**Background**
A planetary research laboratory wants to show that a small rover can drive to a site on its own, take soil and return to a lander. It needs one prototype: a six-wheel rocker-bogie rover with a sampling arm.

**Goals**
- Put one front wheel on a 100 mm rock while the other five stand on level ground. The body may then pitch or roll by 4° at most.
- Drive right over a 60 mm rock, and cross 15° slopes on any heading.
- Cover at least 5 m a minute, and turn on the spot.
- Notice a rock that it cannot clear, ahead or underneath, and stop.
- Lift 0.1 kg with the arm, and take at least 40 cm³ of loose soil from 150 mm ahead of the front tyres, down to 40 mm below wheel level.
- Search the half circle ahead for the lander's infrared beacon.
- Run for 2 hours at a mean of 35 W from a 12 V supply, recharged on board.

**Constraints**
- One rover a year.
- At most 650 mm long over the tyres, 600 mm wide at any steering angle, 850 mm high with the arm folded, and 20 kg.
- At least 110 mm clear under the belly.
- It carries the laboratory's flux-gate compass (46 x 80 x 28 mm) and radio modem (166 x 106 x 22 mm). While driving, the compass stays 250 mm or more from every motor and battery.
- A stop button cuts all drive. Stopped or switched off, the rover must not run away on the 15° slope.
- Dry sand and dust outdoors; no rain.
- A laboratory machine shop builds it. One rover pays for no moulds or dies, and a few machinists do all the work.
- Cost matters less than a working, repairable machine: a premium one-off.

# The design

**What the ground asks**

At the 20 kg limit the rover weighs 196 N. On level ground, with the weight over the rocker shafts, a side's wheels carry about 37, 35 and 25 N from rear to front. For strength I let one wheel take half the rover, 98 N, with a sideways grip of 0.7, or 69 N.

The wheels are 130 mm across their pins and 68 mm wide. Three a side, 229 and 223 mm apart, come to 582 mm over the tyres. The bogie carries the front two and swings 30° nose up and 25° nose down between two buffers. That lets a front wheel rise 133 mm and a middle wheel 70 mm while the others stay on the flat. The buffers hold switches, so the rover knows when a rock is too high.

**Keeping the body level**

With a front wheel on the 100 mm rock, that side's rocker turns 5.8°. A body fixed to one rocker would follow it and miss the 4° limit. Taking the mean of both rockers halves the pitch to 2.9°; the roll is 3.0°, from a 19.5 mm rise over a 376 mm track.

A pivoted bar over the body with a rod to each rocker would also give the mean, but it would sweep the lid that the mast, radio and beacon detector need. I put four module 1.5 mitre gears in a cross member inside the chassis, between the batteries. Each rocker hangs on a 12 mm half shaft of 420 stainless. At the clamp's pin hole that wheel load gives 98 N x 58 mm + 69 N x 188 mm = 18.7 N m on 98 mm³, or 190 MPa. The same side push on the front wheel, 253 mm ahead, brings it to about 220 MPa, against a yield of about 345 MPa.

**Turning without ploughing**

Skid steering saves four servos. On the spot, though, dragging the end wheels sideways takes about 20 N m of the 26 N m that the tyres' grip can give, and it digs sand. I steer all four corners instead. Turning about the middle axle needs 51°; the stops stand at 60°.

Each kingpin runs in two 12 x 28 x 8 bearings above the tyre, and a bent 30 x 6 bar comes down the tyre's inner side. The bar sees (98 x 44 + 69 x 88) N mm on 126 mm³ at its screw holes, or 82 MPa. The servo's spline slides in a coupling, so it carries torque only. Twisting a standing wheel takes about 98 N x 0.7 x 30 mm = 2.1 N m; the servo is rated at 2 and peaks at 4. The front kingpins lean back 14°.

**A motor in every wheel**

A 15° slope needs 196 N x sin 15° x 65 mm / 6 = 0.55 N m a wheel. Climbing a vertical face needs 37 N x 65 mm = 2.4 N m. A 26 mm planetary gearmotor gives 2 N m steadily and 4 N m at its current limit.

Its 8 mm shaft could carry the wheel, but every side knock would then go into the gearhead. The motor sits in a fixed sleeve instead, and the rim runs round that on two sealed 30 x 42 x 7 bearings, 37 mm apart.

**The fork that holds the bogie**

Each rocker is two 5 mm plates, 24 mm apart, so the 8 mm bogie pin is held at both ends. The beam between them is 23 mm wide, which leaves its bearings only 18 mm apart.

**Heading, beacon and boards**

Inside the box the compass would sit close above the batteries. A PVC mast lifts it to a drum about 330 mm from the nearest motor, the elbow's, with the arm folded ahead. Brass screws hold the drum together.

The detector turns 90° each way on a servo at the lid's front right corner. The five boards lie on the floor of a 356 x 304 x 152 mm box. Two fans blow filtered air in, so air leaves at the other openings, which helps to keep dust out.

**Reaching the soil**

The links are 286 and 322 mm long, from a shoulder 390 mm above the ground. With the shoulder 115° from upright and the forearm vertical, the scoop reaches 53 mm below wheel level, 195 mm ahead of the tyres.

Belts from the base would spare the shoulder the elbow motor's 0.21 kg, but that costs only 0.6 N m, so each motor lies on its own joint. Held out level, about 0.9 kg of arm centred 0.32 m out and 0.1 kg at 0.61 m need 3.4 N m at the shoulder. The gearmotor is rated at 5 and its gearhead bears 6.2. The elbow needs under 1 N m, and the base about the same on the slope.

Two geared jaws share one servo's 0.4 N m, which gives about 3.4 N at each lip, 58 mm out. They hold close to 50 cm³ (37 x 35 x 19.5 mm, twice).

**Power and leads**

Two 6.4 V, 10 Ah lithium iron phosphate batteries lie low in the chassis. A 20 A fuse joins them, and a 15 A fuse and the main switch follow. The stop loop drops the motor relay and also shorts all nine motors.

Each battery holds six 26650 cells and a protection board in the space of a 7 Ah lead-acid one, and weighs about 0.7 kg instead of 1.2 kg. Each is charged full by itself before the two are first joined. After that a 14.6 V, 2 A charger for four such cells fills both through the rear socket.

One keyed plug a side in the rear wall serves that side's wheels, steering and buffers. The loom runs along the box, with a loop for the rocker's travel, and inside the arch's fork. Each wheel's lead is tied to its leg, so that no pull reaches the motor's tags.

**Building one**

With no moulds to pay for, most machined pieces are turned or milled from 6061, and folded ones are laser-cut 5052, which takes a tight bend. Only the detector's head, with its crossing lead ways, is printed, in nylon.

The shop fits out the chassis, lowers in the differential, and stacks each side on the bench round its bogie pin. Spring pins go through holes drilled in the screwed-up stack. Each side is then pinned and clamped to its half shaft; box, arm and lid follow. Batteries come out below, once the belly plate and hatches are off.

**Against the brief**

- 100 mm rock: met for travel, at 133 mm; grip to be tested.
- Body tilt: met, at 2.9° pitch and 3.0° roll.
- 60 mm rock: met for travel, at 70 mm; grip to be tested. The front wheel can mount rocks that the middle one cannot follow over.
- 15° slope: torque met; grip in sand to be tested. Tipping: met. Diagonally nose down is the worst heading, as the differential loads both rockers alike and the uphill one carries less weight. Even so, its rear wheel would lift only with the centre of mass about 490 mm up, 130 mm above the box's lid, where only the arm, the mast with its drum and the beacon detector stand.
- Speed: met, 6.1 m a minute at 15 rpm.
- Turn on the spot: met, 51° of 60°.
- Noticing rocks: met but for narrow pillars; tripping to be tested. The front edge of the sprung belly plate lies about 137 mm up. Level whiskers would sweep about 185 mm up, and a rock whose top lay between them could meet the chassis unfelt, until the wheels stalled. So the whiskers' wires are cranked down 54 mm, and sweep 135 and 129 mm up. A pillar less than about 50 mm wide can still pass between a wire and a front wheel's motor. A feeler on each side must close that gap; the model has none yet.
- Arm load and reach: met, at 3.4 of 5 N m, 195 mm ahead and 53 mm down.
- Soil: the shut jaws have room for about 50 cm³; filling them is to be tested.
- Beacon search: met in two sweeps. The detector turns 180°, but the folded arm hides two narrow strips ahead on its left. The scoop hides about 10° to 20°; the upper arm, 93 mm ahead of the detector and 90 mm to its left, hides about 38° to 52°. So each search is programmed as a sweep, a 60° turn of the rover to the left and a second sweep. What was hidden then lies 8° to 50° to the right, where the arm hides nothing.
- Two hours: met on paper, and still to be tested. The batteries hold 12.8 V x 10 Ah = 128 Wh; at 90% they give 115 Wh for the 70 Wh needed. Lead-acid ones of the same size hold 84 Wh, but lead-acid gives less at 3 A than its label says: about 70%, or 59 Wh. Lead-acid ones of 12 Ah would be too thick for the straps and the leads that cross them.
- Charging on board: met, with the main switch off.
- Size: met, at 582 mm over the tyres, 512 mm wide with the wheels turned and 729 mm high. The folded arm stands some 200 mm ahead of the tyres.
- Mass: estimated at 15.5 to 17 kg; to be weighed. Four brakes of about 0.1 kg each would add 0.4 kg.
- Belly: met, 127 mm under the screw heads.
- Compass: met, about 330 mm. With the arm swung fully back the elbow motor comes much closer, so headings are taken with it forward.
- Radio: met, the 166 x 106 x 22 mm modem is screwed to the lid.
- Stop button: met by the relay.
- Running away: missed, and to be tested with brakes. There is no mechanical brake, and shorted motors let the rover creep. The four corner wheels' motors must get power-off brakes: those wheels carry 124 N and grip with about 84 N, against the slope's 51 N. The brakes' length, leads and current have to be worked out: over two hours the batteries leave about 22 W for all four (115 Wh less 70 Wh).
- Dust: to be tested.
- Cost: not costed.

Two weak spots remain. A 69 N side push at the ground, 156 mm below the bogie pin, puts about 600 N on each small bogie bearing, near its static rating; if the front wheel alone takes it, with 98 N upward, that becomes about 800 N, over the rating. So the bogie must get larger bearings, or a wider beam and fork that space them further apart. And the arm can reach a front tyre, a whisker, the column or the beacon detector within its stops, so software must keep it clear.

The model that follows still has unbraked wheels. I won't release it for building until the brakes, the bogie's bearings and the side feelers are worked out and drawn.

design.py (build123d, millimetres) builds the pieces and their assembly, and ends with product, the parts list, where each made piece names the folder of its shop programs. Its other words: bodies: what moves as one, the first standing still; joins: how the copies of a body hold; joints: a tree, each at 0 in the pose drawn; flexible: thin and springy; stops: copies that meet at the end of a range; couples: gears, screws, belts and cables; followers: pushed along until they touch; rolls: how it runs on the floor; springs: their two ends; cables: drawn only; order: each copy with the way it comes from, and how far; show: about six seconds of the product at work; along: threaded on before the wire is fixed; yearly: how many are made in a year; spec: the ratings, loads, sizes and flows of such a product; drives: what moves each axis; tools: tool points with their payload; tolerances: datums, sizes and fits that matter, by piece. Part 1 of 5:

FILE: design.py
"""Rocky III: a six-wheel rocker-bogie research rover with a sampling arm. +x is ahead, +y is to its left."""

import math

from build123d import *


UP, DOWN, AHEAD, BACK, LEFT, RIGHT = (0, 0, 1), (0, 0, -1), (1, 0, 0), (-1, 0, 0), (0, 1, 0), (0, -1, 0)
PITCH = {2: 0.4, 2.5: 0.45, 3: 0.5, 4: 0.7}  # ISO coarse threads
CLEAR = {2: 2.4, 2.5: 2.9, 3: 3.4, 4: 4.5}  # ISO 273, medium
LEAD_IN, SLIP, RUN, TIGHT = 0.3, 0.02, 0.04, 0.06  # chamfer; what a shaft is under or over its hole
GRIP, LIGHT_GRIP = 0.02, 0.01  # what a seat is under the bought bearing or dowel that is pressed into it; small bearings take less
BEARING_FIT, DRIVING_FIT = 0.005, 0.08  # what a journal is over its bearing's bore, and a joint housing over its saddle's
SLIDING_FIT = 0.01  # one ring of each bearing is pressed, and the other slides by this much, so that no press goes through the balls
CORNER, SMALL_CORNER = 4.5, 3  # milled inside corners
CLINCH_HOLE, TAPPING_HOLE, LOCK_T = 4.2, 2.2, 0.5
SMALL_TIE_W, SMALL_TIE_T, TIE_HEAD, TIE_HOLE = 2.5, 0.8, (4.5, 3.5, 4.5), 3.2
MOTOR_LEAD_D, COUNTER_LEAD_D, LOOM_D = 2, 2.5, 7  # a wheel's lead, without and with an encoder; a side's leads in one bundle

RIDE, BODY_PITCH, ROCKER_ANGLE = 267.6, 2.5, 16
BOGIE_ANGLE = {"right": 1, "left": -2.0}
STEERED = {"right front": -24, "right rear": 42, "left front": -5, "left rear": 30}
SHOULDER_ANGLE, ELBOW_ANGLE = 4, 128
ROCKER_SWING, STEER_SWING, JAW_SWING = 20, 60, 45
BOGIE_SWING = {1: 30, -1: -25}  # to the front and the rear buffer
BASE_SWING, SHOULDER_RANGE, ELBOW_RANGE = 90, (-30, 115), (0, 150)  # from straight ahead, from upright, and from stretched out

# Bearings: bore, outside, width. Circlips to DIN 471: groove, thickness, outside.
WHEEL_BEARING, PIN_BEARING, OUTER_BEARING, INNER_BEARING = (30, 42, 7), (8, 16, 5), (12, 28, 8), (12, 24, 6)
KINGPIN_BEARING, SPINDLE_BEARING, JOINT_BEARING = (12, 28, 8), (15, 24, 5), (30, 37, 4)
CIRCLIP = {12: (11.5, 1, 15.7), 15: (14.3, 1, 18.7), 30: (28.6, 1.5, 35.6)}
GROOVE_PLAY, SHIM = 0.1, 0.5

# Planetary gearmotors, from the face of the gearhead
MOTOR_D, MOTOR_BORE, MOTOR_PILOT, MOTOR_CIRCLE, MOTOR_WALL = 26, 26.2, 12, 17, 3
SHAFT_D, SHAFT_L, SHAFT_FLAT, SHAFT_PIN_AT = 8, 19, 3.3, 13
WHEEL_MOTOR_L, COUNTER_L, ARM_MOTOR_L = 68, 8, 96
DOWEL_D = 3

# Wheel: z runs outward along the axle from the tyre's middle, y up the leg.
TYRE_D, TYRE_W, TYRE_WALL, BEAD_D, BEAD_Z = 130, 68, 4, 56, 30  # a 2.2 inch bead seat
KNOB_H, KNOB_D, KNOBS, KNOB_STEP, KNOB_LEANS, TYRE_SHOULDER = 3, 4, 32, 7.5, (16, 44), 16
RIM_FLANGE_D, RIM_Z, RIM_WAIST_D, RIM_WAIST, RIM_BORE = 66, -33, 46, (-23, 19), 39
WHEEL_BEARING_Z = (-26, 11)
SLEEVE_BOSS_D, SLEEVE_FLANGE_D, SLEEVE_FLANGE, MOTOR_Z = 33, 64, (-41, -35), 22
FELT_D, FELT_T = 58, 2.4  # the rim squeezes it by a sixth
HUB_D, HUB_T, HUB_PILOT, HUB_BOSS_D, HUB_TOP, HUB_CIRCLE, HUB_SET_Z = 62, 3, 1.5, 18, 49, 49, 37
CONE_D, CONE_BASE, CONE_LIP, CONE_TOP, CONE_TIP_D, CONE_WALL, CONE_SEAT, CONE_HOLE_R = 76, 33, 36, 58, 10, 2.5, 52, 14
CAP_D, CAP_CIRCLE = 35, 30.5
CAP_BORE, CAP_ROOM, CAP_T, CAP_LEAD_Z, LEG_TIE_Y = 26, 6, 2, 3.5, 52  # room and lead hole from the motor's back
LEG_W, LEG_T, LEG_BEND, LEG_TOP, LEG_FOOT = 30, 6, 12, 75, 13
LEG_SCREWS = [(-9, 23), (9, 23)]
LEG_SQUARE = 15

# Steering unit: z runs up the kingpin from the axle, the tail points to -x.
KINGPIN_FLANGE, KINGPIN_STUB, KINGPIN_TOP, KINGPIN_PIN_Z, KINGPIN_BEARING_Z = 4, 8, 112, 108, (81, 93)  # the cross pin lies 7 above the upper bearing, which leaves room for an anvil
STEER_STOP_D, STEER_STOP_R, STEER_SLOT_W, STEER_SLOT_DEPTH = 4, 19, 4.5, 4  # a pin in the leg runs in an arc slot under the housing
HOUSING_D, HOUSING_Z, HOUSING_TOP, HOUSING_SCREW_X = 47, 80, 98, 20
TAIL_W, TAIL_T, FRONT_TAIL, REAR_TAIL = 23, 6, 42, 77
FRONT_TAIL_SCREWS, REAR_TAIL_SCREWS = [(-34, -5.5), (-34, 5.5)], [(-40, 0), (-66, 0)]
COUPLING_D, COUPLING_TOP = 16, 119
MOUNT_W, MOUNT_T, MOUNT_BOSS_D, POST_TOP, POST_TIE_Z, SERVO_Z = 27, 5, 34, 131, 119, 122
# Servos: case from and to along x, width, height; ears' length, distance below the top face, thickness; spline's diameter and height
STEER_SERVO = (-35, 10, 23, 44, 7, 9, 2.5, 6, 9)
PAN_SERVO = (-30, 10, 20, 37, 7, 7.5, 2.5, 6, 6)
JAW_SERVO = (-24, 6, 13, 27, 5, 4, 2, 4, 8.3)
STEER_SPLINE, JAW_SPLINE = (STEER_SERVO[7], 5.5, 25), (JAW_SERVO[7], 3.5, 15)  # the servos' 25- and 15-tooth splines: tip, root, teeth
STEER_EARS = [(x, y) for x in (-38.8, 13.8) for y in (-6, 6)]
PAN_EARS = [(x, y) for x in (-34, 14) for y in (-5, 5)]
JAW_EARS = [(-26.6, 0), (8.6, 0)]

# Rocker: x and z from its shaft, y from the middle of the fork. Bogie: from its pin.
TRACK, PIVOT_Z = 188, -20
PIN_X, PIN_Z, AXLE_DROP = 123, -32, 91
REAR_X, MIDDLE_X, FRONT_X, FRONT_LEAN = -199, -93, 130, 14
FORK, ARCH_T, ARCH_TIP_R, ARCH_TOP, ARCH_FOOT, ARCH_GAP = 24, 5, 9, 88, 5, 48
REAR_PINS, REAR_SCREW = [(-43, 16), (-13, 16)], (-28, 16)
FRONT_PINS, FRONT_SCREW = [(102, 20), (112, -4)], (107, 8)
SPRING_PIN_D, SPRING_PIN_L = 3, 32  # their holes are drilled through both arches and the block between them in one pass
SPACER_X, SPACER_L, SPACER_H, SPACER_SCREWS, SPACER_TIES = 67, 32, 12, 22, 9
EXTENSION_TOP, EXTENSION_STEP, EXTENSION_BAND, EXTENSION_WEB, EXTENSION_TIE_X = 30, -14, 0.8, 4, -62
LOOM_TIES, LOOM_SLOPES = [(-129, 161, 9), (-141, 160, 14), (-171, 158, 29)], (165, 155, 155)  # beside the box
BAR_T, BAR_H, BAR_NOSE, BAR_TAIL, BAR_SLIT, BAR_CLAMP_X = 12, 18, 15, -105, 1.5, 10.5
CLAMP_Y, BAR_CRANK = 130, (-8, -28)  # the bar is cranked inward, so that the middle tyre rises beside its clamp
BAR_SCREWS, BAR_DOWEL = [(-69, 0), (-99, 0)], (-84, 0)
BEAM_W, BEAM_TOP, BEAM_HALF, BEAM_HUMP, TONGUE_END, TONGUE_T, FOOT_T = 23, 7, 63, 11, -124, 8, 9
BEAM_POCKETS, POCKET_H, POCKET_DEPTH = [(-59, -13), (13, 57)], 13, 7
BUFFER_AT, BUFFER_D, BUFFER_H, BUFFER_NECK, BUFFER_STUD, STOP_ARM, STOP_ARM_T = 48, 16, 9, 6, 10, 53, 8
TIE_AT, TIE_W, STOP_TIE_AT = 35, 3.6, 34
MAGNET_D, MAGNET_H = 6, 3

# Differential, from the middle of its shafts
HALF_SHAFT_D, HALF_SHAFT_END, STOP_PIN_D, STOP_PIN_L, STOP_PIN_Y = 14, 9, 5, 40, 56
MEMBER_H, CASE_X, CASE_Y, GEAR_ROOM_Y, INNER_BEARING_Y, MEMBER_SCREW = 36, 32, 42, 31, 34, 14
MITRE_M, MITRE_TEETH, MITRE_FACE, MITRE_BACK, MITRE_HUB, MITRE_PIN = 1.5, 20, 7, 25, 22, 21.5

# Chassis and box: from the middle of the box's underside.
CHASSIS_T, CHASSIS_Y, CHASSIS_Z, CHASSIS_FRONT, CHASSIS_REAR, CHASSIS_RAKE, CHASSIS_LIP = 2, 105, -67, 145, -160, 15, 20
LIP_GAP, SHAFT_NOTCH, SIDE_PORT, SIDE_PORT_W = 30, 20, (-154, -21), 14
FLOOR_SCREWS = [(x, y) for x in (-150, -42, 42, 130) for y in (-116, 116)]
BATTERY, BATTERY_X, TERMINAL_Y, STRAP_W, STRAP_SCREW_Y = (94, 151, 34), 88, 60, 20, 87
BATTERY_PLAY, PAD_T, PAD_GAP = 1.5, 6, 4  # room on each side of a battery; the foam tape under the strap, free and squeezed
HATCH_X, HATCH_Y, HATCH_EAR, TERMINAL_NOTCH = (-77, 52), 81, (16, 14), (26, 14)  # from the battery's middle
HATCH_SCREWS = [(x, y) for x in (-30, 20) for y in (-85, 85)]
LINK_FUSE_Z, FUSE_HOLE, FUSE_L = -49, 12.2, 30  # in the left wall of the chassis
BELLY_GAP, BELLY_LIP = 10, 16
BELLY_TRAVEL, BELLY_POST_D, BELLY_STEM_D, BELLY_FOOT, E_CLIP = 3, 8, 5, (12, 1), (4, 0.7, 9)
SPRING_D, SPRING_WIRE, SPRING_COILS, SPRING_FREE = 10, 0.7, 4, 15
BELLY_MOUNTS = [(x, y) for x in (-135, 125) for y in (-90, 90)]
BELLY_POSTS = BELLY_MOUNTS + [(0, -22), (0, 22)]  # the two without springs guard the switch
WHISKER_Y, WHISKER_Z, WHISKER_PIVOT, WHISKER_D, WHISKER_L, WHISKER_ANGLE = 92, -22, 35, 2.5, 165, 40  # both switches lie level, below the arm's shelf
WHISKER_KNEE, WHISKER_BEND, WHISKER_CRANK = 18, 6, 54  # the wires drop in front of their switches, and sweep just under the belly plate's front edge
WHISKER_CASE, WHISKER_SCREWS, WHISKER_HUB, WHISKER_DROP, WHISKER_SWING = (41, 12, 20), 12, (8, 5), 3, 25  # one switch is turned over, so that the wires cross clear
SHEET, LID_T, BOX_X, BOX_Y, BOX_H, BOX_FLANGE = 1.5, 2, 178, 152, 152, 18
VENT_D, VENT_X, VENT_Z, VENT_SQUARE, FAN_SIZE, FAN_T = 56, 89, 76, 50, 60, 20  # 60 mm fans
SCREEN_HOLE, SCREEN_PITCH = 3, 4.6
MAT_T, MAT_GAP, MAT_SPACER_D = 4, 3, 5  # the filter mat, free and squeezed between wall and screen
FLOOR_OPENING, FLOOR_PORTS = (40, 190), [(-46, 0), (70, 7)]
WALL_SCREWS = [(x, z) for x in (-168, 168) for z in (14, 138)]
FRONT_WINDOW, WINDOW_Y, WINDOW_Z = (64, 36), 67, 44
LAMPS_Y, LAMP_Z = (19, 31, 43), 132
PANEL_Z, STOP_Y, SWITCH_Y, FUSE_Y, JACK_Y, RESET_Y = 112, 95, 55, 25, -5, -35
SWITCH_CASE, SWITCH_BUSH, SWITCH_HOLE, SWITCH_TERMINALS, SWITCH_TERMINAL_L = (29, 16, 18), (12, 11), 12.2, 19, 8  # a full-size toggle
PLUG_Y, PLUG_Z, PLUG_SIZE = 122, 48, (24, 28)
GROMMETS = [(-112, 118), (-50, 68)]
WALL_GROMMET, SHELF_GROMMET, TUBE_GROMMET = (16, 12), (22, 18), (10, 8)  # hole and bore: a lead's plug passes the hole, and the split grommet goes round the lead
LID_SCREWS = [(x, y) for x in (-171, 60, 171) for y in (-142, 142)] + [(x, y) for x in (-168, 168) for y in (-25, 60)]
LID_HOLE, LID_HOLE_D = (50, -15), 10
BOARD_T, BOARD_Z, BOARD_INSET = 1.6, 10, 4
DRIVER_BOARD, POWER_BOARD, PROCESSOR_BOARD = (96, 58), (140, 96), (140, 110)
DRIVERS_AT, POWER_AT, PROCESSOR_AT = [(-120, -64), (-120, 0), (-120, 64)], (97, 63), (97, -56)
CLINOMETERS_AT, CLINOMETER_SCREWS = [(-46, -55), (-46, 55)], 38
# Where the leads plug into each board
PLUG_H = 7
DRIVER_PLUGS = {"supply": (41, 15), "signals": (41, -6), "brake": (31, -24), "motor 1": (-27, -23), "motor 2": (-41, 0), "motor 3": (-27, 23)}
POWER_PLUGS = {"battery": (-62, 24), "driver 1": (-62, -29), "driver 2": (-62, -16), "driver 3": (-62, -3), "charge": (-55, 41), "stop": (-17, 42), "reset": (-7, 42),
               "brake 1": (-16, -7), "brake 2": (-9, -7), "brake 3": (-2, -7), "fan 1": (24, 42), "fan 2": (34, 42), "left": (63, -2), "right": (63, -28), "logic": (63, 23)}
PROCESSOR_PLUGS = {"driver 1": (-63, -30), "driver 2": (-63, 0), "driver 3": (-63, 30),
                   "left": (-48, 49), "belly": (-35, 49), "whisker 1": (-26, 49), "whisker 2": (-17, 49), "probe": (-8, 49), "jaw": (2, 49), "supply": (44, 49),
                   "right": (-48, -49), "compass": (-32, -49), "radio": (-4, -49), "pitch": (12, -49), "roll": (23, -49), "pan": (34, -49), "wide": (44, -49), "narrow": (54, -49),
                   "base home": (64, -28), "shoulder home": (64, -17), "elbow home": (64, -6), "lamp 1": (64, 14), "lamp 2": (64, 23), "lamp 3": (64, 32)}

# Mast, radio and beacon detector
MAST_X, MAST_D, MAST_WALL, SOCKET_D, SOCKET_LIP = -125, 42.2, 3.6, 50, 3  # 1 1/4 inch pipe
FOOT_SOCKET_H, HEAD_SOCKET_H, SOCKET_SPIGOT_D = 65, 29, 40
MAST_BRACKET_T, MAST_BRACKET_W, MAST_BRACKET_H, MAST_BRACKET_R, MAST_SCREW_R, MAST_SCREWS_Z = 3, 12, 37, 52, 39, (14, 30)
DRUM_D, DRUM_WALL, DRUM_Z, DRUM_BASE, DRUM_FLOOR, DRUM_SLIT, DRUM_H, DRUM_LID = 168.3, 7.1, 455, 7, 3.5, 3, 53, 3  # 6 inch pipe
DRUM_LUG_W, DRUM_LUG_TURN, DRUM_PORT, DRUM_PORT_D, COMPASS, COMPASS_SCREW_Y = 22, -12, (44, 16), 12, (46, 80, 28), 33
RADIO, RADIO_AT, ANTENNA_X, ANTENNA_Y, ANTENNA_H = (166, 106, 22), (-83, -97), 15, -15, 98
RADIO_SCREWS = [(x, y) for x in (-60, 60) for y in (-28, 28)]
PAN_X, PAN_Y, PAN_WALL_Y, PAN_TOP, PAN_BRACKET_W, PAN_BRACKET_X, PAN_T = 136, -90, -131, 210, 40, 141, 3
PAN_SCREWS = [(PAN_BRACKET_X + x, -142) for x in (-13, 13)]
HORN_D, HORN_T, HORN_Z, HORN_SCREWS = 34, 5, 223, 21
STEM_D, STEM_FLANGE_D, STEM_TOP, HEAD_Z, EYE_Z, EYE_D, NOSE_Z, NOSE_D, NOSE_X = 11, 26, 278, 262, 326, 46, 293, 17, 42

# Arm: the column from the shelf; each link from its joint, z along the link.
COLUMN_X, COLUMN_D, COLUMN_STEP, COLUMN_NECK_D, COLUMN_TOP, COLUMN_BORE, COLUMN_CIRCLE = 220, 38, 133, 34, 154, 28, 33
BASE_MOTOR_Z, LOWER_BEARING_Z, SPINDLE_END, SPINDLE_FLANGE, COLUMN_SET_Z, COLUMN_SET_R = 100, 120, 109, 4, 129, 10.5
MOTOR_PLATE_T, SPINDLE_BORE, FORK_DEPTH, SHELF_PORT = 6, 8.5, 7, (193, 24)
BASE_STOP_Z, BASE_STOP_L, BASE_WINDOW_H, BASE_HOME_Z = 136, 18, 6, 144
HOME_D, HOME_L, HOME_GAP, HOME_MAGNET = 4, 15, 2, (4, 2)  # a Hall switch and its magnet give each joint of the arm its datum
LUG_R, LUG_T = 30, 4  # the lugs on the saddles that the yoke plates stop on
SHELF_T, SHELF_Y, GUSSET_Y, GUSSET_L, GUSSET_H, STAY_Z, STAY_H, STAY_W = 6, 52, 45, 56, 54, 126, 12, 28
SHELF_SCREWS_X, GUSSET_SCREWS_Z = (162, 190), (-18, -48)
SHOULDER_Z, UPPER_ARM_L = 182, 286
SADDLE_D, SADDLE_W, SADDLE_FOOT, SADDLE_FOOT_W, PILOT_D = 40, 22, 23, 34, 8
SHOULDER_SCREWS = [(x, y) for x in (-11.5, 11.5) for y in (-6, 6)]
ELBOW_SCREWS = [(x, y) for x in (-8, 8) for y in (-5, 5)]
YOKE_Y, YOKE_W, YOKE_Z, YOKE_T, YOKE_HOLE_D, YOKE_HOLE_Y, CHEEK_T, CHEEK_W, CHEEK_RING_D = 48, 26, 25, 6, 15, 27, 8, 16, 43
CHEEK_SCREWS_X, RING_SCREWS_X, PLUG_SCREW = (-4.5, 4.5), (-10, 10), 11
LINK_SCREWS = [(x, y) for x in (-5, 5) for y in (-8, 8)]
UPPER_D, FOREARM_D, TUBE_WALL, PLUG_L = 28.6, 25.4, 1.6, 17  # 1 1/8 and 1 inch tube
UPPER_SEAT, FOREARM_SEAT = 25.8, 22.6  # the bored ends that take the plugs
UPPER_TUBE, UPPER_HOLES, UPPER_SLOT, UPPER_SLOT_W = (36, 260), (87, 216), (111, 190), 10
FOREARM_TUBE, FOREARM_HOLES, FOREARM_SLOT, FOREARM_SLOT_W = (32, 229), (71, 178), (88, 159), 10
FOREARM_OFFSET, ROOT_D, ROOT_Z = 34, 29, 24
ELBOW_CONNECTOR, ELBOW_CONNECTOR_Z, ARM_TIES_Z, RIBBON_PLUG = (9, 14, 32), 240, (66, 234), (22, 24, 8)
# Scoop: z from the forearm's end; the jaws turn about x.
FRAME_T, FRAME_Y, FRAME_END, STRAP_T, STRAP_L, STRAP_SCREWS_Z, GUARD_Z, GUARD_T, GUARD_X = 8, 20, 50, 3, 22, (-5, -13), 21, 3, 16
JAW_Y, JAW_Z, JAW_M, JAW_TEETH, JAW_GEAR_T, JAW_HUB_D, JAW_BORE = 8, 35, 0.8, 20, 4, 7, 4
JOURNAL_D, JOURNAL_L, END_PLAY = 8, 3, 0.1  # each gear turns in the frame on one side, and in the cover on the other
COVER_SCREWS = [(17.3, 28.5), (-17.3, 41.5)]
COVER_DOWELS, COVER_DOWEL_D, COVER_DOWEL_DEPTH = [(y, 46.5) for y in (-13, 13)], 2, 4.6  # over 1.5 diameters from the gears' pocket and from every edge
PROBE_BODY, PROBE_TIP, PROBE_STROKE, PROBE_PIN_D = 14, 37, 6, 3  # its tip leads the lips of the open jaws by 5
LEAD_WAY_X = 4  # the flat on the forearm's plug, which the leads pass
JAW_BACKLASH = 0.08
JAW_ARM_T, JAW_ARM_W, JAW_ARM_L, JAW_SCREWS = 4, 8, 37, (27.5, 33.5)
BUCKET_T, BUCKET_W, BUCKET_Z, BUCKET_L, BUCKET_DEPTH, BUCKET_SLOPE, BUCKET_ROOF_Y = 1.5, 40, 55, 38, 16, 15, 4.5

# Sizes that follow from those above
AXLE_Z = PIN_Z - AXLE_DROP
LEG_Z = SLEEVE_FLANGE[0] - LEG_T
TAIL_TOP = HOUSING_Z + TAIL_T
POST_X = (STEER_SERVO[0] - STEER_SERVO[4], STEER_SERVO[0] - 0.5)
SPACER_UNDER = ARCH_TOP - SPACER_H
EXTENSION_ROOF = EXTENSION_TOP - EXTENSION_WEB
COUPLING_Z = KINGPIN_BEARING_Z[1] + KINGPIN_BEARING[2]
MEMBER_Y = CHASSIS_Y - CHASSIS_T
BAR_Y = TRACK - FORK / 2 - ARCH_T - BAR_T / 2
STOP_ARM_UNDER = BEAM_TOP + BUFFER_H + BUFFER_NECK
JOINT_MOTOR_Y = SHAFT_PIN_AT - YOKE_Y + CHEEK_T / 2
STRAP_H = BATTERY[2] + PAD_GAP - CHASSIS_T
WALL_TOP = BOX_H - LID_T
GEAR_ROOM_X = MITRE_BACK + END_PLAY
JAW_ARM_X = BUCKET_T + JAW_ARM_T - BUCKET_W / 2
COVER_X = JAW_ARM_X + END_PLAY
JAW_GEAR_X = COVER_X + JOURNAL_L + END_PLAY + JAW_GEAR_T
GEAR_WALL_X = JAW_GEAR_X + END_PLAY
EAR_SEAT_X = JAW_SERVO[5] - FRAME_T / 2
SPRING_FITTED = BELLY_GAP - BELLY_FOOT[1]


# ---------------------------------------------------------------- drawing aids

def polar(r, angle):
    return r * math.cos(math.radians(angle)), r * math.sin(math.radians(angle))


def bolt_circle(d, count, start=90):
    return [polar(d / 2, start + k * 360 / count) for k in range(count)]


def square(a, b=None):
    return [(x * a / 2, y * (b or a) / 2) for x in (-1, 1) for y in (-1, 1)]


def turned(point, angle, origin=(0, 0)):
    c, s = polar(1, angle)
    return origin[0] + point[0] * c - point[1] * s, origin[1] + point[0] * s + point[1] * c


def tangent(point, centre, r, side):
    """Where a line from the point touches the circle."""
    dx, dy = point[0] - centre[0], point[1] - centre[1]
    return turned((r, 0), math.degrees(math.atan2(dy, dx) + side * math.acos(r / math.hypot(dx, dy))), centre)


def outline(*corners):
    """A face through (u, v) corners; a third number rounds the corner by that radius, or chamfers it if negative."""
    spots, edges = [], []
    for before, here, after in zip(corners[-1:] + corners[:-1], corners, corners[1:] + corners[:1]):
        p, size = Vector(*here[:2]), here[2] if len(here) > 2 else 0
        a, b = (Vector(*before[:2]) - p).normalized(), (Vector(*after[:2]) - p).normalized()
        half = math.radians(a.get_angle(b)) / 2
        back = size / math.tan(half) if size > 0 else -size
        spots.append((p + a * back, p + (a + b).normalized() * (size / math.sin(half) - size) if size > 0 else None, p + b * back))
    for (start, middle, end), following in zip(spots, spots[1:] + spots[:1]):
        if (end - start).length > 1e-6:
            edges.append(Edge.make_line(start, end) if middle is None else Edge.make_three_point_arc(start, middle, end))
        if (following[0] - end).length > 1e-6:
            edges.append(Edge.make_line(end, following[0]))
    face = Face(Wire(edges))
    return face if face.normal_at().Z > 0 else -face


def half_section(*corners):
    """The half section of a round piece from (diameter, z) corners, ready to revolve about z."""
    return Plane.XZ * outline(*[(c[0] / 2, *c[1:]) for c in corners])


def drill(points, way, d, depth, blind=False, sink=0):
    """Holes from the points along the way; a blind one ends in the drill's point, and sink is a 90 degree countersink's diameter."""
    mouth = [(sink, 0), (d, (sink - d) / 2)] if sink else [(d, 0)]
    cutter = Solid.revolve(half_section((0, 0), *mouth, (d, depth), (0, depth + 0.3 * d * blind)), 360, Axis.Z)
    add([Plane(origin=p, z_dir=way) * cutter for p in points], mode=Mode.SUBTRACT)


def tap(points, way, d, depth):
    """Blind threads, drilled three pitches deeper than they are tapped."""
    drill(points, way, d - PITCH[d], depth + 3 * PITCH[d], blind=True)
    drill(points, way, d, depth)


def on_z(z, points):
    return [(u, v, z) for u, v in points]


def on_y(y, points):
    return [(u, y, v) for u, v in points]


def on_x(x, points):
    return [(x, u, v) for u, v in points]


def flange(on, start, end, angle, shape, t, r=None):
    """Bends a flange off the line from start to end of a sheet that lies on the plane, to the line's left; a positive angle folds it up.
    shape is its length past the bend, or its corners. Gives the flange's own plane."""
    r, width = r or t, math.dist(start, end)
    root = Plane(origin=on.from_local_coords((*start, 0)), x_dir=on.from_local_coords((*end, 0)) - on.from_local_coords((*start, 0)), z_dir=on.z_dir)
    axis = Axis(root.from_local_coords((0, 0, t + r if angle > 0 else -r)), root.x_dir * math.copysign(1, angle))
    add(Solid.revolve(root * (Plane.XZ * outline((0, 0), (width, 0), (width, t), (0, t))), abs(angle), axis))
    leaf = Plane(origin=(root.origin - axis.position).rotate(Axis((0, 0, 0), axis.direction), abs(angle)) + axis.position, x_dir=root.x_dir,
                 z_dir=root.z_dir.rotate(Axis((0, 0, 0), axis.direction), abs(angle)))
    corners = shape if isinstance(shape, list) else [(0, 0), (width, 0), (width, shape), (0, shape)]
    extrude(leaf * outline(*corners), amount=t)
    return leaf


def spline_corners(tip, root, teeth, less=0):
    return [polar(((tip, root)[k % 2] - less) / 2, k * 180 / teeth) for k in range(2 * teeth)]


def half_tooth(pitch_r, module, r, backlash):
    """Half the angle (radians) of a 20 degree involute tooth at radius r."""
    base = pitch_r * math.cos(math.radians(20))
    roll = math.acos(min(base / r, 1))
    return (math.pi * module / 2 - backlash) / (2 * pitch_r) + math.tan(math.radians(20)) - math.radians(20) - math.tan(roll) + roll


def tooth(pitch_r, module, backlash, root):
    """One involute tooth on the x axis, from the radius root to its tip."""
    start, tip = max(root, pitch_r * math.cos(math.radians(20))), pitch_r + module
    radii = [start + (tip - start) * f for f in (0, 0.12, 0.35, 0.65, 1)]
    upper = [polar(r, math.degrees(half_tooth(pitch_r, module, r, backlash))) for r in radii]
    foot = polar(root - 0.2, math.degrees(half_tooth(pitch_r, module, start, backlash)))
    lower = [(x, -y) for x, y in upper]
    with BuildSketch() as sketch:
        with BuildLine():
            Spline(*lower)
            ThreePointArc(lower[-1], (tip, 0), upper[-1])
            Spline(*upper[::-1])
            Polyline(upper[0], foot, (foot[0], -foot[1]), lower[0])
        make_face()
    return sketch.face()


# ---------------------------------------------------------------- wheels

def make_rim():
    seat, inner, outer = WHEEL_BEARING[1] - GRIP, WHEEL_BEARING_Z[0] + WHEEL_BEARING[2], WHEEL_BEARING_Z[1]
    with BuildPart() as part:
        revolve(half_section((seat, RIM_Z, -0.5), (RIM_FLANGE_D, RIM_Z, -0.5), (RIM_FLANGE_D, -BEAD_Z), (BEAD_D, -BEAD_Z), (BEAD_D, RIM_WAIST[0]),
                             (RIM_WAIST_D, RIM_WAIST[0]), (RIM_WAIST_D, RIM_WAIST[1]), (BEAD_D, RIM_WAIST[1]), (BEAD_D, BEAD_Z, -0.5), (seat, BEAD_Z, -0.5),
                             (seat, outer), (RIM_BORE, outer), (RIM_BORE, inner), (seat, inner)), Axis.Z)
        tap(on_z(BEAD_Z, bolt_circle(HUB_CIRCLE, 3)), DOWN, 3, 6)
    return part.part


def groove(d, z, way, over=BEARING_FIT):
    """The corners of a DIN 471 groove that starts at z and runs the given way, upward in z."""
    root, t, _ = CIRCLIP[d]
    low, high = sorted((z, z + way * (t + GROOVE_PLAY)))
    return [(d + over, low), (root, low), (root, high), (d + over, high)]


def make_motor_sleeve():
    journal, end = WHEEL_BEARING[0] - SLIDING_FIT, MOTOR_Z + MOTOR_WALL
    with BuildPart() as part:
        revolve(half_section((MOTOR_BORE, LEG_Z, -LEAD_IN), (CAP_D, LEG_Z, -LEAD_IN), (CAP_D, SLEEVE_FLANGE[0]), (SLEEVE_FLANGE_D, SLEEVE_FLANGE[0], -0.5),
                             (SLEEVE_FLANGE_D, SLEEVE_FLANGE[1]), (SLEEVE_BOSS_D, SLEEVE_FLANGE[1]), (SLEEVE_BOSS_D, WHEEL_BEARING_Z[0]), (journal, WHEEL_BEARING_Z[0]),
                             *groove(WHEEL_BEARING[0], WHEEL_BEARING_Z[1] + WHEEL_BEARING[2], 1, -SLIDING_FIT), (journal, end, -0.8), (MOTOR_PILOT, end), (MOTOR_PILOT, MOTOR_Z), (MOTOR_BORE, MOTOR_Z)), Axis.Z)
        drill(on_z(end, bolt_circle(MOTOR_CIRCLE, 3)), DOWN, CLEAR[2.5], MOTOR_WALL)
        drill(on_z(SLEEVE_FLANGE[0], LEG_SCREWS), UP, 4, SLEEVE_FLANGE[1] - SLEEVE_FLANGE[0])
        tap(on_z(LEG_Z, cap_screws()), UP, 2, 6)
    return part.part


def cap_screws():
    return bolt_circle(CAP_CIRCLE, 2, 45)


def cap_end(motor_length):
    return MOTOR_Z - motor_length - CAP_ROOM - CAP_T


def end_cap(motor_length, lead_d):
    """An insulating cup over the motor's tags. The lead passes its close hole before it is soldered on, and leaves up the leg."""
    back, end = MOTOR_Z - motor_length, cap_end(motor_length)
    with BuildPart() as part:
        revolve(half_section((0, end), (CAP_D, end, -LEAD_IN), (CAP_D, LEG_Z), (CAP_BORE, LEG_Z), (CAP_BORE, end + CAP_T), (0, end + CAP_T)), Axis.Z)
        drill(on_z(end, cap_screws()), UP, CLEAR[2], LEG_Z - end)
        drill([(0, CAP_D / 2, back - CAP_LEAD_Z)], RIGHT, lead_d + 0.2, CAP_D / 2)
    return part.part


def make_motor_cap():
    return end_cap(WHEEL_MOTOR_L, MOTOR_LEAD_D)


def make_encoder_cap():
    return end_cap(WHEEL_MOTOR_L + COUNTER_L, COUNTER_LEAD_D)


def make_dust_ring():
    with BuildPart() as part:
        with BuildSketch():
            Circle(SLEEVE_FLANGE_D / 2)
            Circle(FELT_D / 2, mode=Mode.SUBTRACT)
        extrude(amount=FELT_T)
    return part.part


def make_drive_hub():
    pilot, face, top, floor = WHEEL_BEARING[1] - GRIP - SLIP, BEAD_Z - HUB_PILOT, BEAD_Z + HUB_T, MOTOR_Z + SHAFT_L + 0.5
    with BuildPart() as part:
        revolve(half_section((SHAFT_D, face, -LEAD_IN), (pilot, face, -0.5), (pilot, BEAD_Z), (HUB_D, BEAD_Z), (HUB_D, top, -0.5), (HUB_BOSS_D - RUN, top),
                             (HUB_BOSS_D - RUN, HUB_TOP, -0.5), (4, HUB_TOP), (4, floor), (SHAFT_D, floor)), Axis.Z)
        drill(on_z(top, bolt_circle(HUB_CIRCLE, 3)), DOWN, CLEAR[3], HUB_T)
        drill([(HUB_BOSS_D / 2, 0, HUB_SET_Z)], BACK, 4, HUB_BOSS_D / 2)  # one set screw bears on the shaft's flat, and one square to it
        drill([(0, -HUB_BOSS_D / 2, HUB_SET_Z)], LEFT, 4, HUB_BOSS_D / 2)
    return part.part


def make_hub_cone():
    slope = (CONE_D - CONE_TIP_D) / (CONE_TOP - CONE_LIP)
    mouth, roof = CONE_D - 4, HUB_TOP - 1.5
    eave = CONE_LIP + (CONE_D - mouth) / slope - CONE_WALL
    with BuildPart() as part:
        revolve(half_section((mouth, CONE_BASE), (CONE_D, CONE_BASE, -LEAD_IN), (CONE_D, CONE_LIP), (CONE_TIP_D, CONE_TOP), (7.5, CONE_TOP), (7.5, CONE_SEAT), (CLEAR[4], CONE_SEAT),
                             (CLEAR[4], HUB_TOP), (HUB_BOSS_D, HUB_TOP), (HUB_BOSS_D, roof), (mouth - (roof - eave) * slope, roof), (mouth, eave)), Axis.Z)
        drill(on_z(CONE_BASE, bolt_circle(2 * CONE_HOLE_R, 2, 0)), UP, 4, CONE_TOP - CONE_BASE)  # for a pin spanner
    return part.part


def make_wheel_leg():
    """A flat bar that comes over the tyre and down its inner side, where it straddles the sleeve's boss and is screwed to its flange."""
    half, start, seat = LEG_W / 2, SLEEVE_FLANGE[0] + LEG_BEND, CAP_D / 2 + 0.4
    top = Plane(origin=(0, LEG_TOP, 0), x_dir=AHEAD, z_dir=RIGHT)
    with BuildPart() as part:
        extrude(top * outline((-half, start), (half, start), (half, half, half), (-half, half, half)), amount=LEG_T)
        flange(top, (half, start), (-half, start), 90, LEG_TOP - LEG_T - LEG_BEND - LEG_FOOT, LEG_T, LEG_BEND)
        drill([(0, 0, LEG_Z)], UP, 2 * seat, LEG_T)
        drill(on_z(LEG_Z, LEG_SCREWS), UP, CLEAR[4], LEG_T)
        drill(on_y(LEG_TOP, square(LEG_SQUARE)), RIGHT, CLEAR[3], LEG_T)
        drill([(0, LEG_TOP, 0)], RIGHT, PILOT_D, LEG_T)
        drill([(0, LEG_TOP, -STEER_STOP_R)], RIGHT, STEER_STOP_D - GRIP, LEG_T)
    return part.part


# ---------------------------------------------------------------- steering

def make_kingpin():
    d, stub, flange_top, shoulder = KINGPIN_BEARING[0] - SLIP, KINGPIN_STUB - SLIP, LEG_TOP + KINGPIN_FLANGE, KINGPIN_BEARING_Z[0]
    with BuildPart() as part:
        revolve(half_section((0, LEG_TOP - 5), (PILOT_D - SLIP, LEG_TOP - 5, -0.5), (PILOT_D - SLIP, LEG_TOP), (LEG_W, LEG_TOP, -LEAD_IN), (LEG_W, flange_top, -LEAD_IN),
                             (COUPLING_D, flange_top), (COUPLING_D, shoulder), (d, shoulder), (d, COUPLING_Z - 0.5, -0.5), (stub, COUPLING_Z - 0.5), (stub, KINGPIN_TOP, -0.5),
                             (0, KINGPIN_TOP)), Axis.Z)
        drill([(0, KINGPIN_STUB / 2, KINGPIN_PIN_Z)], RIGHT, DOWEL_D + SLIDING_FIT, KINGPIN_STUB)  # the cross pin slides here, and grips in the coupling alone
        drill(on_z(LEG_TOP, square(LEG_SQUARE)), UP, 3, KINGPIN_FLANGE)
    return part.part


def make_kingpin_spacer():
    _, seat, width = KINGPIN_BEARING
    return tube(seat - 0.1, 2, KINGPIN_BEARING_Z[0] + width, KINGPIN_BEARING_Z[1])


def steering_housing(tail, screws):
    """Both bearings lie in one bore, on a lip; the upper one stands proud and centres the servo mount. Each side of the rover uses one of the two stop slots."""
    seat, reach = KINGPIN_BEARING[1], STEER_SWING - math.degrees((STEER_SLOT_W - STEER_STOP_D) / 2 / STEER_STOP_R)
    with BuildPart() as part:
        with BuildSketch(Plane.XY.offset(HOUSING_Z)) as plan:
            Circle(HOUSING_D / 2)
            add(outline((0, -TAIL_W / 2), (0, TAIL_W / 2), (-tail, TAIL_W / 2, 2), (-tail, -TAIL_W / 2, 2)))
            fillet([v for v in plan.vertices() if -HOUSING_D / 2 < v.X < -1], CORNER)
        extrude(amount=TAIL_T)
        with BuildSketch(Plane.XY.offset(HOUSING_Z)):
            Circle(HOUSING_D / 2)
        extrude(amount=HOUSING_TOP - HOUSING_Z)
        drill([(0, 0, HOUSING_TOP)], DOWN, seat - 3, HOUSING_TOP - HOUSING_Z)
        drill([(0, 0, HOUSING_TOP)], DOWN, seat - LIGHT_GRIP, HOUSING_TOP - KINGPIN_BEARING_Z[0], sink=seat + 2 * LEAD_IN)
        with BuildSketch(Plane.XY.offset(HOUSING_Z)):
            for middle in (90, 270):
                SlotArc(Edge.make_circle(STEER_STOP_R, start_angle=middle - reach, end_angle=middle + reach), STEER_SLOT_W)
        extrude(amount=STEER_SLOT_DEPTH, mode=Mode.SUBTRACT)
        tap(on_z(HOUSING_TOP, bolt_circle(2 * HOUSING_SCREW_X, 2, 0)), DOWN, 3, 7)
        drill(on_z(HOUSING_Z, screws), UP, CLEAR[4], TAIL_T, sink=9)
    return part.part


def make_front_steering_housing():
    return steering_housing(FRONT_TAIL, FRONT_TAIL_SCREWS)


def make_rear_steering_housing():
    return steering_housing(REAR_TAIL, REAR_TAIL_SCREWS)


def make_servo_mount():
    _, front, _, _, ear = STEER_SERVO[:5]
    with BuildPart() as part:
        with BuildSketch(Plane.XZ):
            add(outline((POST_X[0], HOUSING_TOP), (HOUSING_D / 2, HOUSING_TOP), (HOUSING_D / 2, HOUSING_TOP + MOUNT_T), (front + ear, HOUSING_TOP + MOUNT_T), (front + ear, POST_TOP),
                        (front + 0.5, POST_TOP), (front + 0.5, HOUSING_TOP + MOUNT_T), (POST_X[1], HOUSING_TOP + MOUNT_T), (POST_X[1], POST_TOP), (POST_X[0], POST_TOP)))
        extrude(amount=MOUNT_W / 2, both=True)
        with BuildSketch(Plane.XY.offset(HOUSING_TOP)) as boss:
            Circle(MOUNT_BOSS_D / 2)
            Rectangle(HOUSING_D, MOUNT_W)
            fillet([v for v in boss.vertices() if abs(v.X) < MOUNT_BOSS_D / 2 and abs(v.Y) > 1], 7)
        extrude(amount=MOUNT_T)
        drill([(0, 0, HOUSING_TOP)], UP, COUPLING_D + 3, MOUNT_T)
        with BuildSketch(Plane.XY.offset(HOUSING_TOP)):
            Circle((KINGPIN_BEARING[1] + RUN) / 2)
        extrude(amount=COUPLING_Z + GROOVE_PLAY - HOUSING_TOP, mode=Mode.SUBTRACT)
        drill(on_z(HOUSING_TOP, bolt_circle(2 * HOUSING_SCREW_X, 2, 0)), UP, CLEAR[3], MOUNT_T)
        tap(on_z(POST_TOP, STEER_EARS), DOWN, 3, 7)
    return part.part


def make_coupling():
    """Pinned to the kingpin, which it holds in its bearings; the servo's spline slides in it, and so carries only torque."""
    d, (tip, root, _) = KINGPIN_STUB, STEER_SPLINE
    with BuildPart() as part:
        revolve(half_section((d, COUPLING_Z, -LEAD_IN), (COUPLING_D, COUPLING_Z, -LEAD_IN), (COUPLING_D, COUPLING_TOP, -0.5),
                             (root, COUPLING_TOP, (root - tip) / 2 - LEAD_IN), (root, KINGPIN_TOP + 1), (d, KINGPIN_TOP + 1)), Axis.Z)
        extrude(Plane.XY.offset(KINGPIN_TOP) * outline(*spline_corners(*STEER_SPLINE)), amount=COUPLING_TOP - KINGPIN_TOP, mode=Mode.SUBTRACT)
        drill([(0, COUPLING_D / 2, KINGPIN_PIN_Z)], RIGHT, DOWEL_D - GRIP, COUPLING_D)
    return part.part


# ---------------------------------------------------------------- rockers and bogies

def arch_plate(spacer_screws):
    pin, brow, crotch = (PIN_X, PIN_Z), (106, 73), (70, ARCH_GAP)
    with BuildPart() as part:
        with BuildSketch(Plane.XZ):
            add(outline((-58, ARCH_FOOT, 1), (-8, ARCH_TOP, 1), (88, ARCH_TOP, 2), (*brow, 2), tangent(brow, pin, ARCH_TIP_R, -1), tangent(crotch, pin, ARCH_TIP_R, 1),
                        (*crotch, CORNER), (15, ARCH_GAP, CORNER), (-12, ARCH_FOOT, 1)))
            with Locations(pin):
                Circle(ARCH_TIP_R)
        extrude(amount=ARCH_T / 2, both=True)
        drill(on_y(ARCH_T / 2, [pin]), RIGHT, PIN_BEARING[0], ARCH_T)
        drill(on_y(ARCH_T / 2, REAR_PINS + FRONT_PINS), RIGHT, SPRING_PIN_D, ARCH_T)
        drill(on_y(ARCH_T / 2, [REAR_SCREW, FRONT_SCREW]), RIGHT, CLEAR[4], ARCH_T)
        if spacer_screws:
            drill(on_y(ARCH_T / 2, spacer_screws), RIGHT, CLEAR[3], ARCH_T)
    return part.part


def spacer_holes():
    return [(SPACER_X + k * SPACER_SCREWS / 2, ARCH_TOP - SPACER_H / 2) for k in (-1, 1)]


def make_outer_arch():
    return arch_plate([])


def make_inner_arch():
    return arch_plate(spacer_holes())


def make_arch_spacer():
    with BuildPart() as part:
        with Locations((SPACER_X, 0, ARCH_TOP - SPACER_H / 2)):
            Box(SPACER_L, FORK, SPACER_H)
        drill(on_y(FORK / 2, spacer_holes()), RIGHT, 3, FORK)
        drill([(SPACER_X + x, y, ARCH_TOP) for x, y in square(SPACER_TIES, LOOM_D + SMALL_TIE_T)], DOWN, TIE_HOLE, SPACER_H)  # two ties hang the loom under it
    return part.part


def make_right_extension():
    """The stepped block that carries the rear steering unit; its pad and pockets face the chassis."""
    under, front, rear = AXLE_Z + TAIL_TOP, -59, -111
    inner = Plane.XZ.offset(-FORK / 2)
    with BuildPart() as part:
        with BuildSketch(Plane.XZ):
            add(outline((-95, EXTENSION_TOP), (1, EXTENSION_TOP, 1), (-14, ARCH_FOOT), (front, ARCH_FOOT, CORNER), (front, EXTENSION_STEP), (-72, under), (-172, under),
                        (-172, under + 11), (-156, under + 11, CORNER), (-149, EXTENSION_STEP), (rear, EXTENSION_STEP, CORNER), (rear, ARCH_FOOT)))
        extrude(amount=FORK / 2, both=True)
        with Locations(((front + rear) / 2, -FORK / 2, (ARCH_FOOT + EXTENSION_STEP) / 2)):
            Box(front - rear + 4 * CORNER, 2 * EXTENSION_BAND, ARCH_FOOT - EXTENSION_STEP, mode=Mode.SUBTRACT)
        extrude(inner * outline(*[(BAR_DOWEL[0] + u, BAR_DOWEL[1] + v, 2) for u, v in ((-22, -8), (22, -8), (22, 8), (-22, 8))]), amount=-ARCH_T)
        for pocket in (((-101, 10), (-52, 10), (-52, EXTENSION_ROOF), (-92, EXTENSION_ROOF)), ((-126, -33), (-75, -33), (-66, -18), (-126, -18))):
            extrude(inner * outline(*[(*p, CORNER) for p in pocket]), amount=FORK - EXTENSION_WEB, mode=Mode.SUBTRACT)
        drill([(EXTENSION_TIE_X, 0, EXTENSION_TOP)], DOWN, TIE_HOLE, EXTENSION_WEB)
        drill(on_y(FORK / 2, REAR_PINS), RIGHT, SPRING_PIN_D, FORK)
        drill(on_y(FORK / 2, [REAR_SCREW]), RIGHT, 4, FORK)
        tap(on_y(FORK / 2 + ARCH_T, BAR_SCREWS), RIGHT, 4, 10)
        drill(on_y(FORK / 2 + ARCH_T, [BAR_DOWEL]), RIGHT, STOP_PIN_D - GRIP, 12, blind=True)
        tap([(REAR_X - x, y, under) for x, y in REAR_TAIL_SCREWS], UP, 4, 12)
    return part.part


def make_left_extension():
    right = make_right_extension()
    with BuildPart() as part:
        add(right)
        mirror(about=Plane.XZ, mode=Mode.REPLACE)
    return part.part

def on_stop(along, above, end):
    """A point of the rocker, measured along and above the bogie's beam when that lies at its front (1) or rear (-1) stop."""
    return turned((end * along, above), BOGIE_SWING[end], (PIN_X, PIN_Z))


def make_stop_block():
    top = STOP_ARM_UNDER + STOP_ARM_T
    with BuildPart() as part:
        with BuildSketch(Plane.XZ):
            add(outline(on_stop(2, STOP_ARM_UNDER, 1), on_stop(STOP_ARM, STOP_ARM_UNDER, 1), on_stop(STOP_ARM, top, 1), (*on_stop(19, top, 1), CORNER), (115, 36),
                        on_stop(STOP_ARM, top + 10, -1), on_stop(STOP_ARM, STOP_ARM_UNDER, -1), (*on_stop(34, STOP_ARM_UNDER, -1), CORNER), (107, -11)))
        extrude(amount=FORK / 2, both=True)
        drill(on_y(FORK / 2, FRONT_PINS), RIGHT, SPRING_PIN_D, FORK)
        drill(on_y(FORK / 2, [FRONT_SCREW]), RIGHT, 4, FORK)
        for end in (1, -1):
            x, z = polar(1, 90 + BOGIE_SWING[end])
            tap(on_y(0, [on_stop(BUFFER_AT, STOP_ARM_UNDER, end)]), (x, 0, z), 4, BUFFER_STUD + 1)
    return part.part


def make_clamp_bar():
    """Its tail lies on y = 0, and its clamp toward +y; turned over, it serves the other side."""
    half, crank, (neck, heel) = BAR_T / 2, BAR_Y - CLAMP_Y, BAR_CRANK
    mitre = BAR_T * math.tan(math.atan2(crank, neck - heel) / 2)
    with BuildPart() as part:
        with BuildSketch():
            add(outline((BAR_NOSE, crank - half, 1), (BAR_NOSE, crank + half, 1), (neck - mitre, crank + half, BAR_T + 6), (heel - mitre, half, 6), (BAR_TAIL, half, 2),
                        (BAR_TAIL, -half, 2), (heel, -half, BAR_T + 6), (neck, crank - half, 6)))
        extrude(amount=BAR_H / 2, both=True)
        drill([(0, crank + half, 0)], RIGHT, OUTER_BEARING[0], BAR_T, sink=OUTER_BEARING[0] + 1)
        with Locations((0, crank, 0)):
            Box(2 * BAR_NOSE, BAR_T, BAR_SLIT, align=(Align.MIN, Align.CENTER, Align.CENTER), mode=Mode.SUBTRACT)
        drill(on_y(half, BAR_SCREWS), RIGHT, CLEAR[4], BAR_T)
        drill(on_y(half, [BAR_DOWEL]), RIGHT, STOP_PIN_D, BAR_T)
        drill([(BAR_CLAMP_X, crank, BAR_H / 2)], DOWN, CLEAR[3], BAR_H)
        drill([(0, crank, BAR_H / 2)], DOWN, DOWEL_D - GRIP, BAR_H)
    return part.part


def on_front_unit(x, z):
    """A point of the front steering unit in the bogie's x and z."""
    return turned((x, z), FRONT_LEAN, (FRONT_X, -AXLE_DROP))


def make_bogie_beam():
    under, (_, seat, width) = LEG_TOP - AXLE_DROP, PIN_BEARING
    heel, toe = -FRONT_TAIL - 2, -HOUSING_D / 2 - 3
    brow = on_front_unit(heel, TAIL_TOP + 25)[0]
    with BuildPart() as part:
        with BuildSketch(Plane.XZ) as side:
            add(outline((TONGUE_END, under, 1), (54, under, CORNER), on_front_unit(heel, TAIL_TOP), on_front_unit(toe, TAIL_TOP), on_front_unit(toe, TAIL_TOP + FOOT_T),
                        (*on_front_unit(heel - 1.5, TAIL_TOP + FOOT_T), CORNER), (brow - 1.5, BEAM_TOP, 2), (-BEAM_HALF, BEAM_TOP, 2), (-BEAM_HALF, under + TONGUE_T, CORNER), (TONGUE_END, under + TONGUE_T, 1)))
            Circle(BEAM_HUMP)
            fillet([v for v in side.vertices() if abs(v.X) < BEAM_HUMP and abs(v.Y - BEAM_TOP) < 0.01], CORNER)
        extrude(amount=BEAM_W / 2, both=True)
        for way in (1, -1):
            with BuildSketch(Plane.XZ.offset(way * BEAM_W / 2)):
                for start, end in BEAM_POCKETS:
                    with Locations(((start + end) / 2, (BEAM_TOP + under) / 2)):
                        SlotOverall(end - start, POCKET_H)
            extrude(amount=-way * POCKET_DEPTH, mode=Mode.SUBTRACT)
            drill([(0, way * BEAM_W / 2, 0)], (0, -way, 0), seat - LIGHT_GRIP, width, sink=seat + 2 * LEAD_IN)
        drill([(0, BEAM_W / 2, 0)], RIGHT, seat - 2, BEAM_W)
        drill([(MIDDLE_X + x, y, under) for x, y in square(LEG_SQUARE)], UP, 3, TONGUE_T)
        drill([(MIDDLE_X, 0, under)], UP, PILOT_D - GRIP, TONGUE_T)
        drill([(k * BUFFER_AT, 0, BEAM_TOP) for k in (-1, 1)], DOWN, MAGNET_D + 0.1, MAGNET_H)
        lean = polar(1, 90 + FRONT_LEAN)
        for x, y in FRONT_TAIL_SCREWS:
            drill(on_y(y, [on_front_unit(x, TAIL_TOP)]), (lean[0], 0, lean[1]), 4, FOOT_T)
    return part.part


def make_bogie_spacer():
    """Takes the pull of the pin's screw from one inner ring to the other, past the balls; its collar keeps it on the axis until the pin is in."""
    (bore, seat, width), collar = PIN_BEARING, 3
    end, d = BEAM_W / 2 - width, seat - 2.2
    with BuildPart() as part:
        revolve(half_section((bore + 0.1, -end), (bore + 2.5, -end), (bore + 2.5, -collar), (d, -collar, -LEAD_IN), (d, collar, -LEAD_IN), (bore + 2.5, collar), (bore + 2.5, end), (bore + 0.1, end)), Axis.Z)
    return part.part


def make_bogie_pin():
    d, length = PIN_BEARING[0] - SLIP, FORK + 2 * ARCH_T - 0.3
    with BuildPart() as part:
        revolve(half_section((0, -3), (13, -3, -0.5), (13, 0), (d, 0), (d, length, -0.8), (0, length)), Axis.Z)
        tap([(0, 0, length)], DOWN, 4, 10)
    return part.part


# ---------------------------------------------------------------- differential

def make_cross_member():
    half, (shaft, outer_seat, outer_w), inner_seat = MEMBER_H / 2, OUTER_BEARING, INNER_BEARING[1]
    swing = math.radians(ROCKER_SWING)
    slot = half * math.tan(swing) + STOP_PIN_D / 2 / math.cos(swing)  # its edges stop the rockers
    with BuildPart() as part:
        with BuildSketch():
            quarter = [(half, MEMBER_Y, 0), (half, CASE_Y, 5.5), (CASE_X, CASE_Y, 3)]
            side = quarter + [(x, -y, r) for x, y, r in quarter[::-1]]
            add(outline(*side, *[(-x, -y, r) for x, y, r in side]))
            RectangleRounded(2 * GEAR_ROOM_X, 2 * GEAR_ROOM_Y, 5.5, mode=Mode.SUBTRACT)  # long enough for a side gear to be lowered out of mesh
            with Locations((0, STOP_PIN_Y), (0, -STOP_PIN_Y)):
                RectangleRounded(2 * slot, 20, 5.5, mode=Mode.SUBTRACT)
        extrude(amount=half, both=True)
        for way in (1, -1):
            mouth, inward = [(0, way * MEMBER_Y, 0)], (0, -way, 0)
            drill(mouth, inward, inner_seat - 3, MEMBER_Y - GEAR_ROOM_Y)
            drill([(0, way * (MEMBER_Y - outer_w), 0)], inward, inner_seat + SLIDING_FIT, MEMBER_Y - outer_w - INNER_BEARING_Y + 0.5, sink=inner_seat + 1)
            drill(mouth, inward, outer_seat - LIGHT_GRIP, outer_w, sink=outer_seat + 1)
            tap(on_y(way * MEMBER_Y, square(2 * MEMBER_SCREW)), inward, 4, 10)
        drill([(CASE_X, 0, 0)], BACK, shaft, 2 * CASE_X, sink=shaft + 2 * LEAD_IN)
    return part.part


def make_half_shaft():
    """Both bearings are pressed up to its thick middle; its ends slide into the mitre gear and the clamp bar."""
    bore, end, inner, outer = OUTER_BEARING[0], CLAMP_Y + BAR_T / 2 - 0.5, INNER_BEARING_Y + INNER_BEARING[2], MEMBER_Y - OUTER_BEARING[2]
    seat, d = bore + BEARING_FIT, bore - SLIP
    with BuildPart() as part:
        revolve(half_section((0, HALF_SHAFT_END), (d, HALF_SHAFT_END, -0.8), (d, INNER_BEARING_Y - 1), (seat, INNER_BEARING_Y - 1), (seat, inner), (HALF_SHAFT_D, inner), (HALF_SHAFT_D, outer),
                             (seat, outer), *groove(bore, MEMBER_Y, 1)[:3], groove(bore, MEMBER_Y, 1, -SLIP)[3], (d, end, -0.8), (0, end)), Axis.Z)
        drill([(0, bore / 2, z) for z in (MITRE_PIN, CLAMP_Y)], RIGHT, DOWEL_D - GRIP, bore)
        drill([(0, HALF_SHAFT_D / 2, STOP_PIN_Y)], RIGHT, STOP_PIN_D - GRIP, HALF_SHAFT_D)
    return part.part


def make_idler_shaft():
    bore, end = OUTER_BEARING[0], CASE_X + 4
    with BuildPart() as part:
        revolve(half_section((0, -end), (bore - RUN, -end, -0.8), *groove(bore, -CASE_X, -1, -RUN), *groove(bore, CASE_X, 1, -RUN), (bore - RUN, end, -0.8), (0, end)), Axis.Z)
    return part.part


# ---------------------------------------------------------------- chassis

def make_chassis():
    t, bend = CHASSIS_T, 2 * CHASSIS_T
    floor, y = Plane.XY.offset(CHASSIS_Z), CHASSIS_Y - bend
    front, rear, height = CHASSIS_FRONT - bend, CHASSIS_REAR + bend, -CHASSIS_Z - bend
    rake = math.tan(math.radians(CHASSIS_RAKE))
    with BuildPart() as part:
        extrude(floor * outline((rear, -y), (front, -y), (front, y), (rear, y)), amount=t)
        for way in (1, -1):
            start = rear if way > 0 else front
            along = lambda x: way * (x - start)
            shape = [(front, 0), (front + 1.5, 3), (front + 1.5, height - bend), (LIP_GAP, height - bend), (LIP_GAP - bend, height - bend), (LIP_GAP - bend, height), (-LIP_GAP + bend, height),
                     (-LIP_GAP + bend, height - bend), (rear - 1 - (height - bend) * rake, height - bend), (rear, 0)]
            wall = flange(floor, (start, way * y), (front + rear - start, way * y), 90, [(along(x), v) for x, v in shape if x != LIP_GAP], t)
            for ends in ((rear - 8, -LIP_GAP), (LIP_GAP, front)):
                low, high = sorted(along(x) for x in ends)
                flange(wall, (low, height - bend), (high, height - bend), -90, CHASSIS_LIP - bend + t, t)
        for x, way, angle in ((front, -1, 90), (rear, 1, 90 - CHASSIS_RAKE)):
            length, wide = (height - 1) / math.sin(math.radians(angle)), bend - t - 0.4
            flange(floor, (x, -way * y), (x, way * y), angle, [(0, 0), (2 * y, 0), (2 * y + wide, 3), (2 * y + wide, length), (-wide, length), (-wide, 3)], t)
        with BuildSketch(Plane.XZ):  # the half shafts drop into the notches, and the box's air leaves by the ports
            with Locations((0, 0)):
                SlotOverall(SHAFT_NOTCH - 2 * PIVOT_Z, SHAFT_NOTCH, rotation=90)
            with Locations(SIDE_PORT):
                RectangleRounded(SIDE_PORT_W, SIDE_PORT_W, 3)
        extrude(amount=CHASSIS_Y, both=True, mode=Mode.SUBTRACT)
        drill([(x, CHASSIS_Y, PIVOT_Z + z) for x, z in square(2 * MEMBER_SCREW)], RIGHT, CLEAR[4], 2 * CHASSIS_Y)
        drill(on_z(0, FLOOR_SCREWS), DOWN, CLINCH_HOLE, t)
        with BuildSketch(floor):  # the batteries go in from below, with their receptacles on
            with PolarLocations(BATTERY_X, 2):
                RectangleRounded(BATTERY[0] + 2 * BATTERY_PLAY, BATTERY[1] + 2 * BATTERY_PLAY, 2)
                with Locations(*[(-BATTERY[0] / 2, y) for y in (-TERMINAL_Y, TERMINAL_Y)]):
                    RectangleRounded(2 * TERMINAL_NOTCH[0], TERMINAL_NOTCH[1], 2)
        extrude(amount=t, mode=Mode.SUBTRACT)
        drill(on_z(CHASSIS_Z, square(2 * BATTERY_X, 2 * STRAP_SCREW_Y) + hatch_holes()), UP, CLINCH_HOLE, t)
        drill(on_z(CHASSIS_Z, BELLY_POSTS), UP, BELLY_STEM_D + 0.5, t)
        drill([(0, CHASSIS_Y, LINK_FUSE_Z)], RIGHT, FUSE_HOLE, t)
        drill([(0, 0, CHASSIS_Z)], UP, 7.2, t)
        drill(on_x(CHASSIS_FRONT, gusset_holes() + whisker_holes()), BACK, CLEAR[3], t)
        drill(on_x(CHASSIS_FRONT, [(-WHISKER_Y, WHISKER_Z), (WHISKER_Y, WHISKER_Z)]), BACK, 4.5, t)
    return part.part


def hatch_holes():
    return [turned((BATTERY_X + x, y), turn) for turn in (0, 180) for x, y in HATCH_SCREWS]
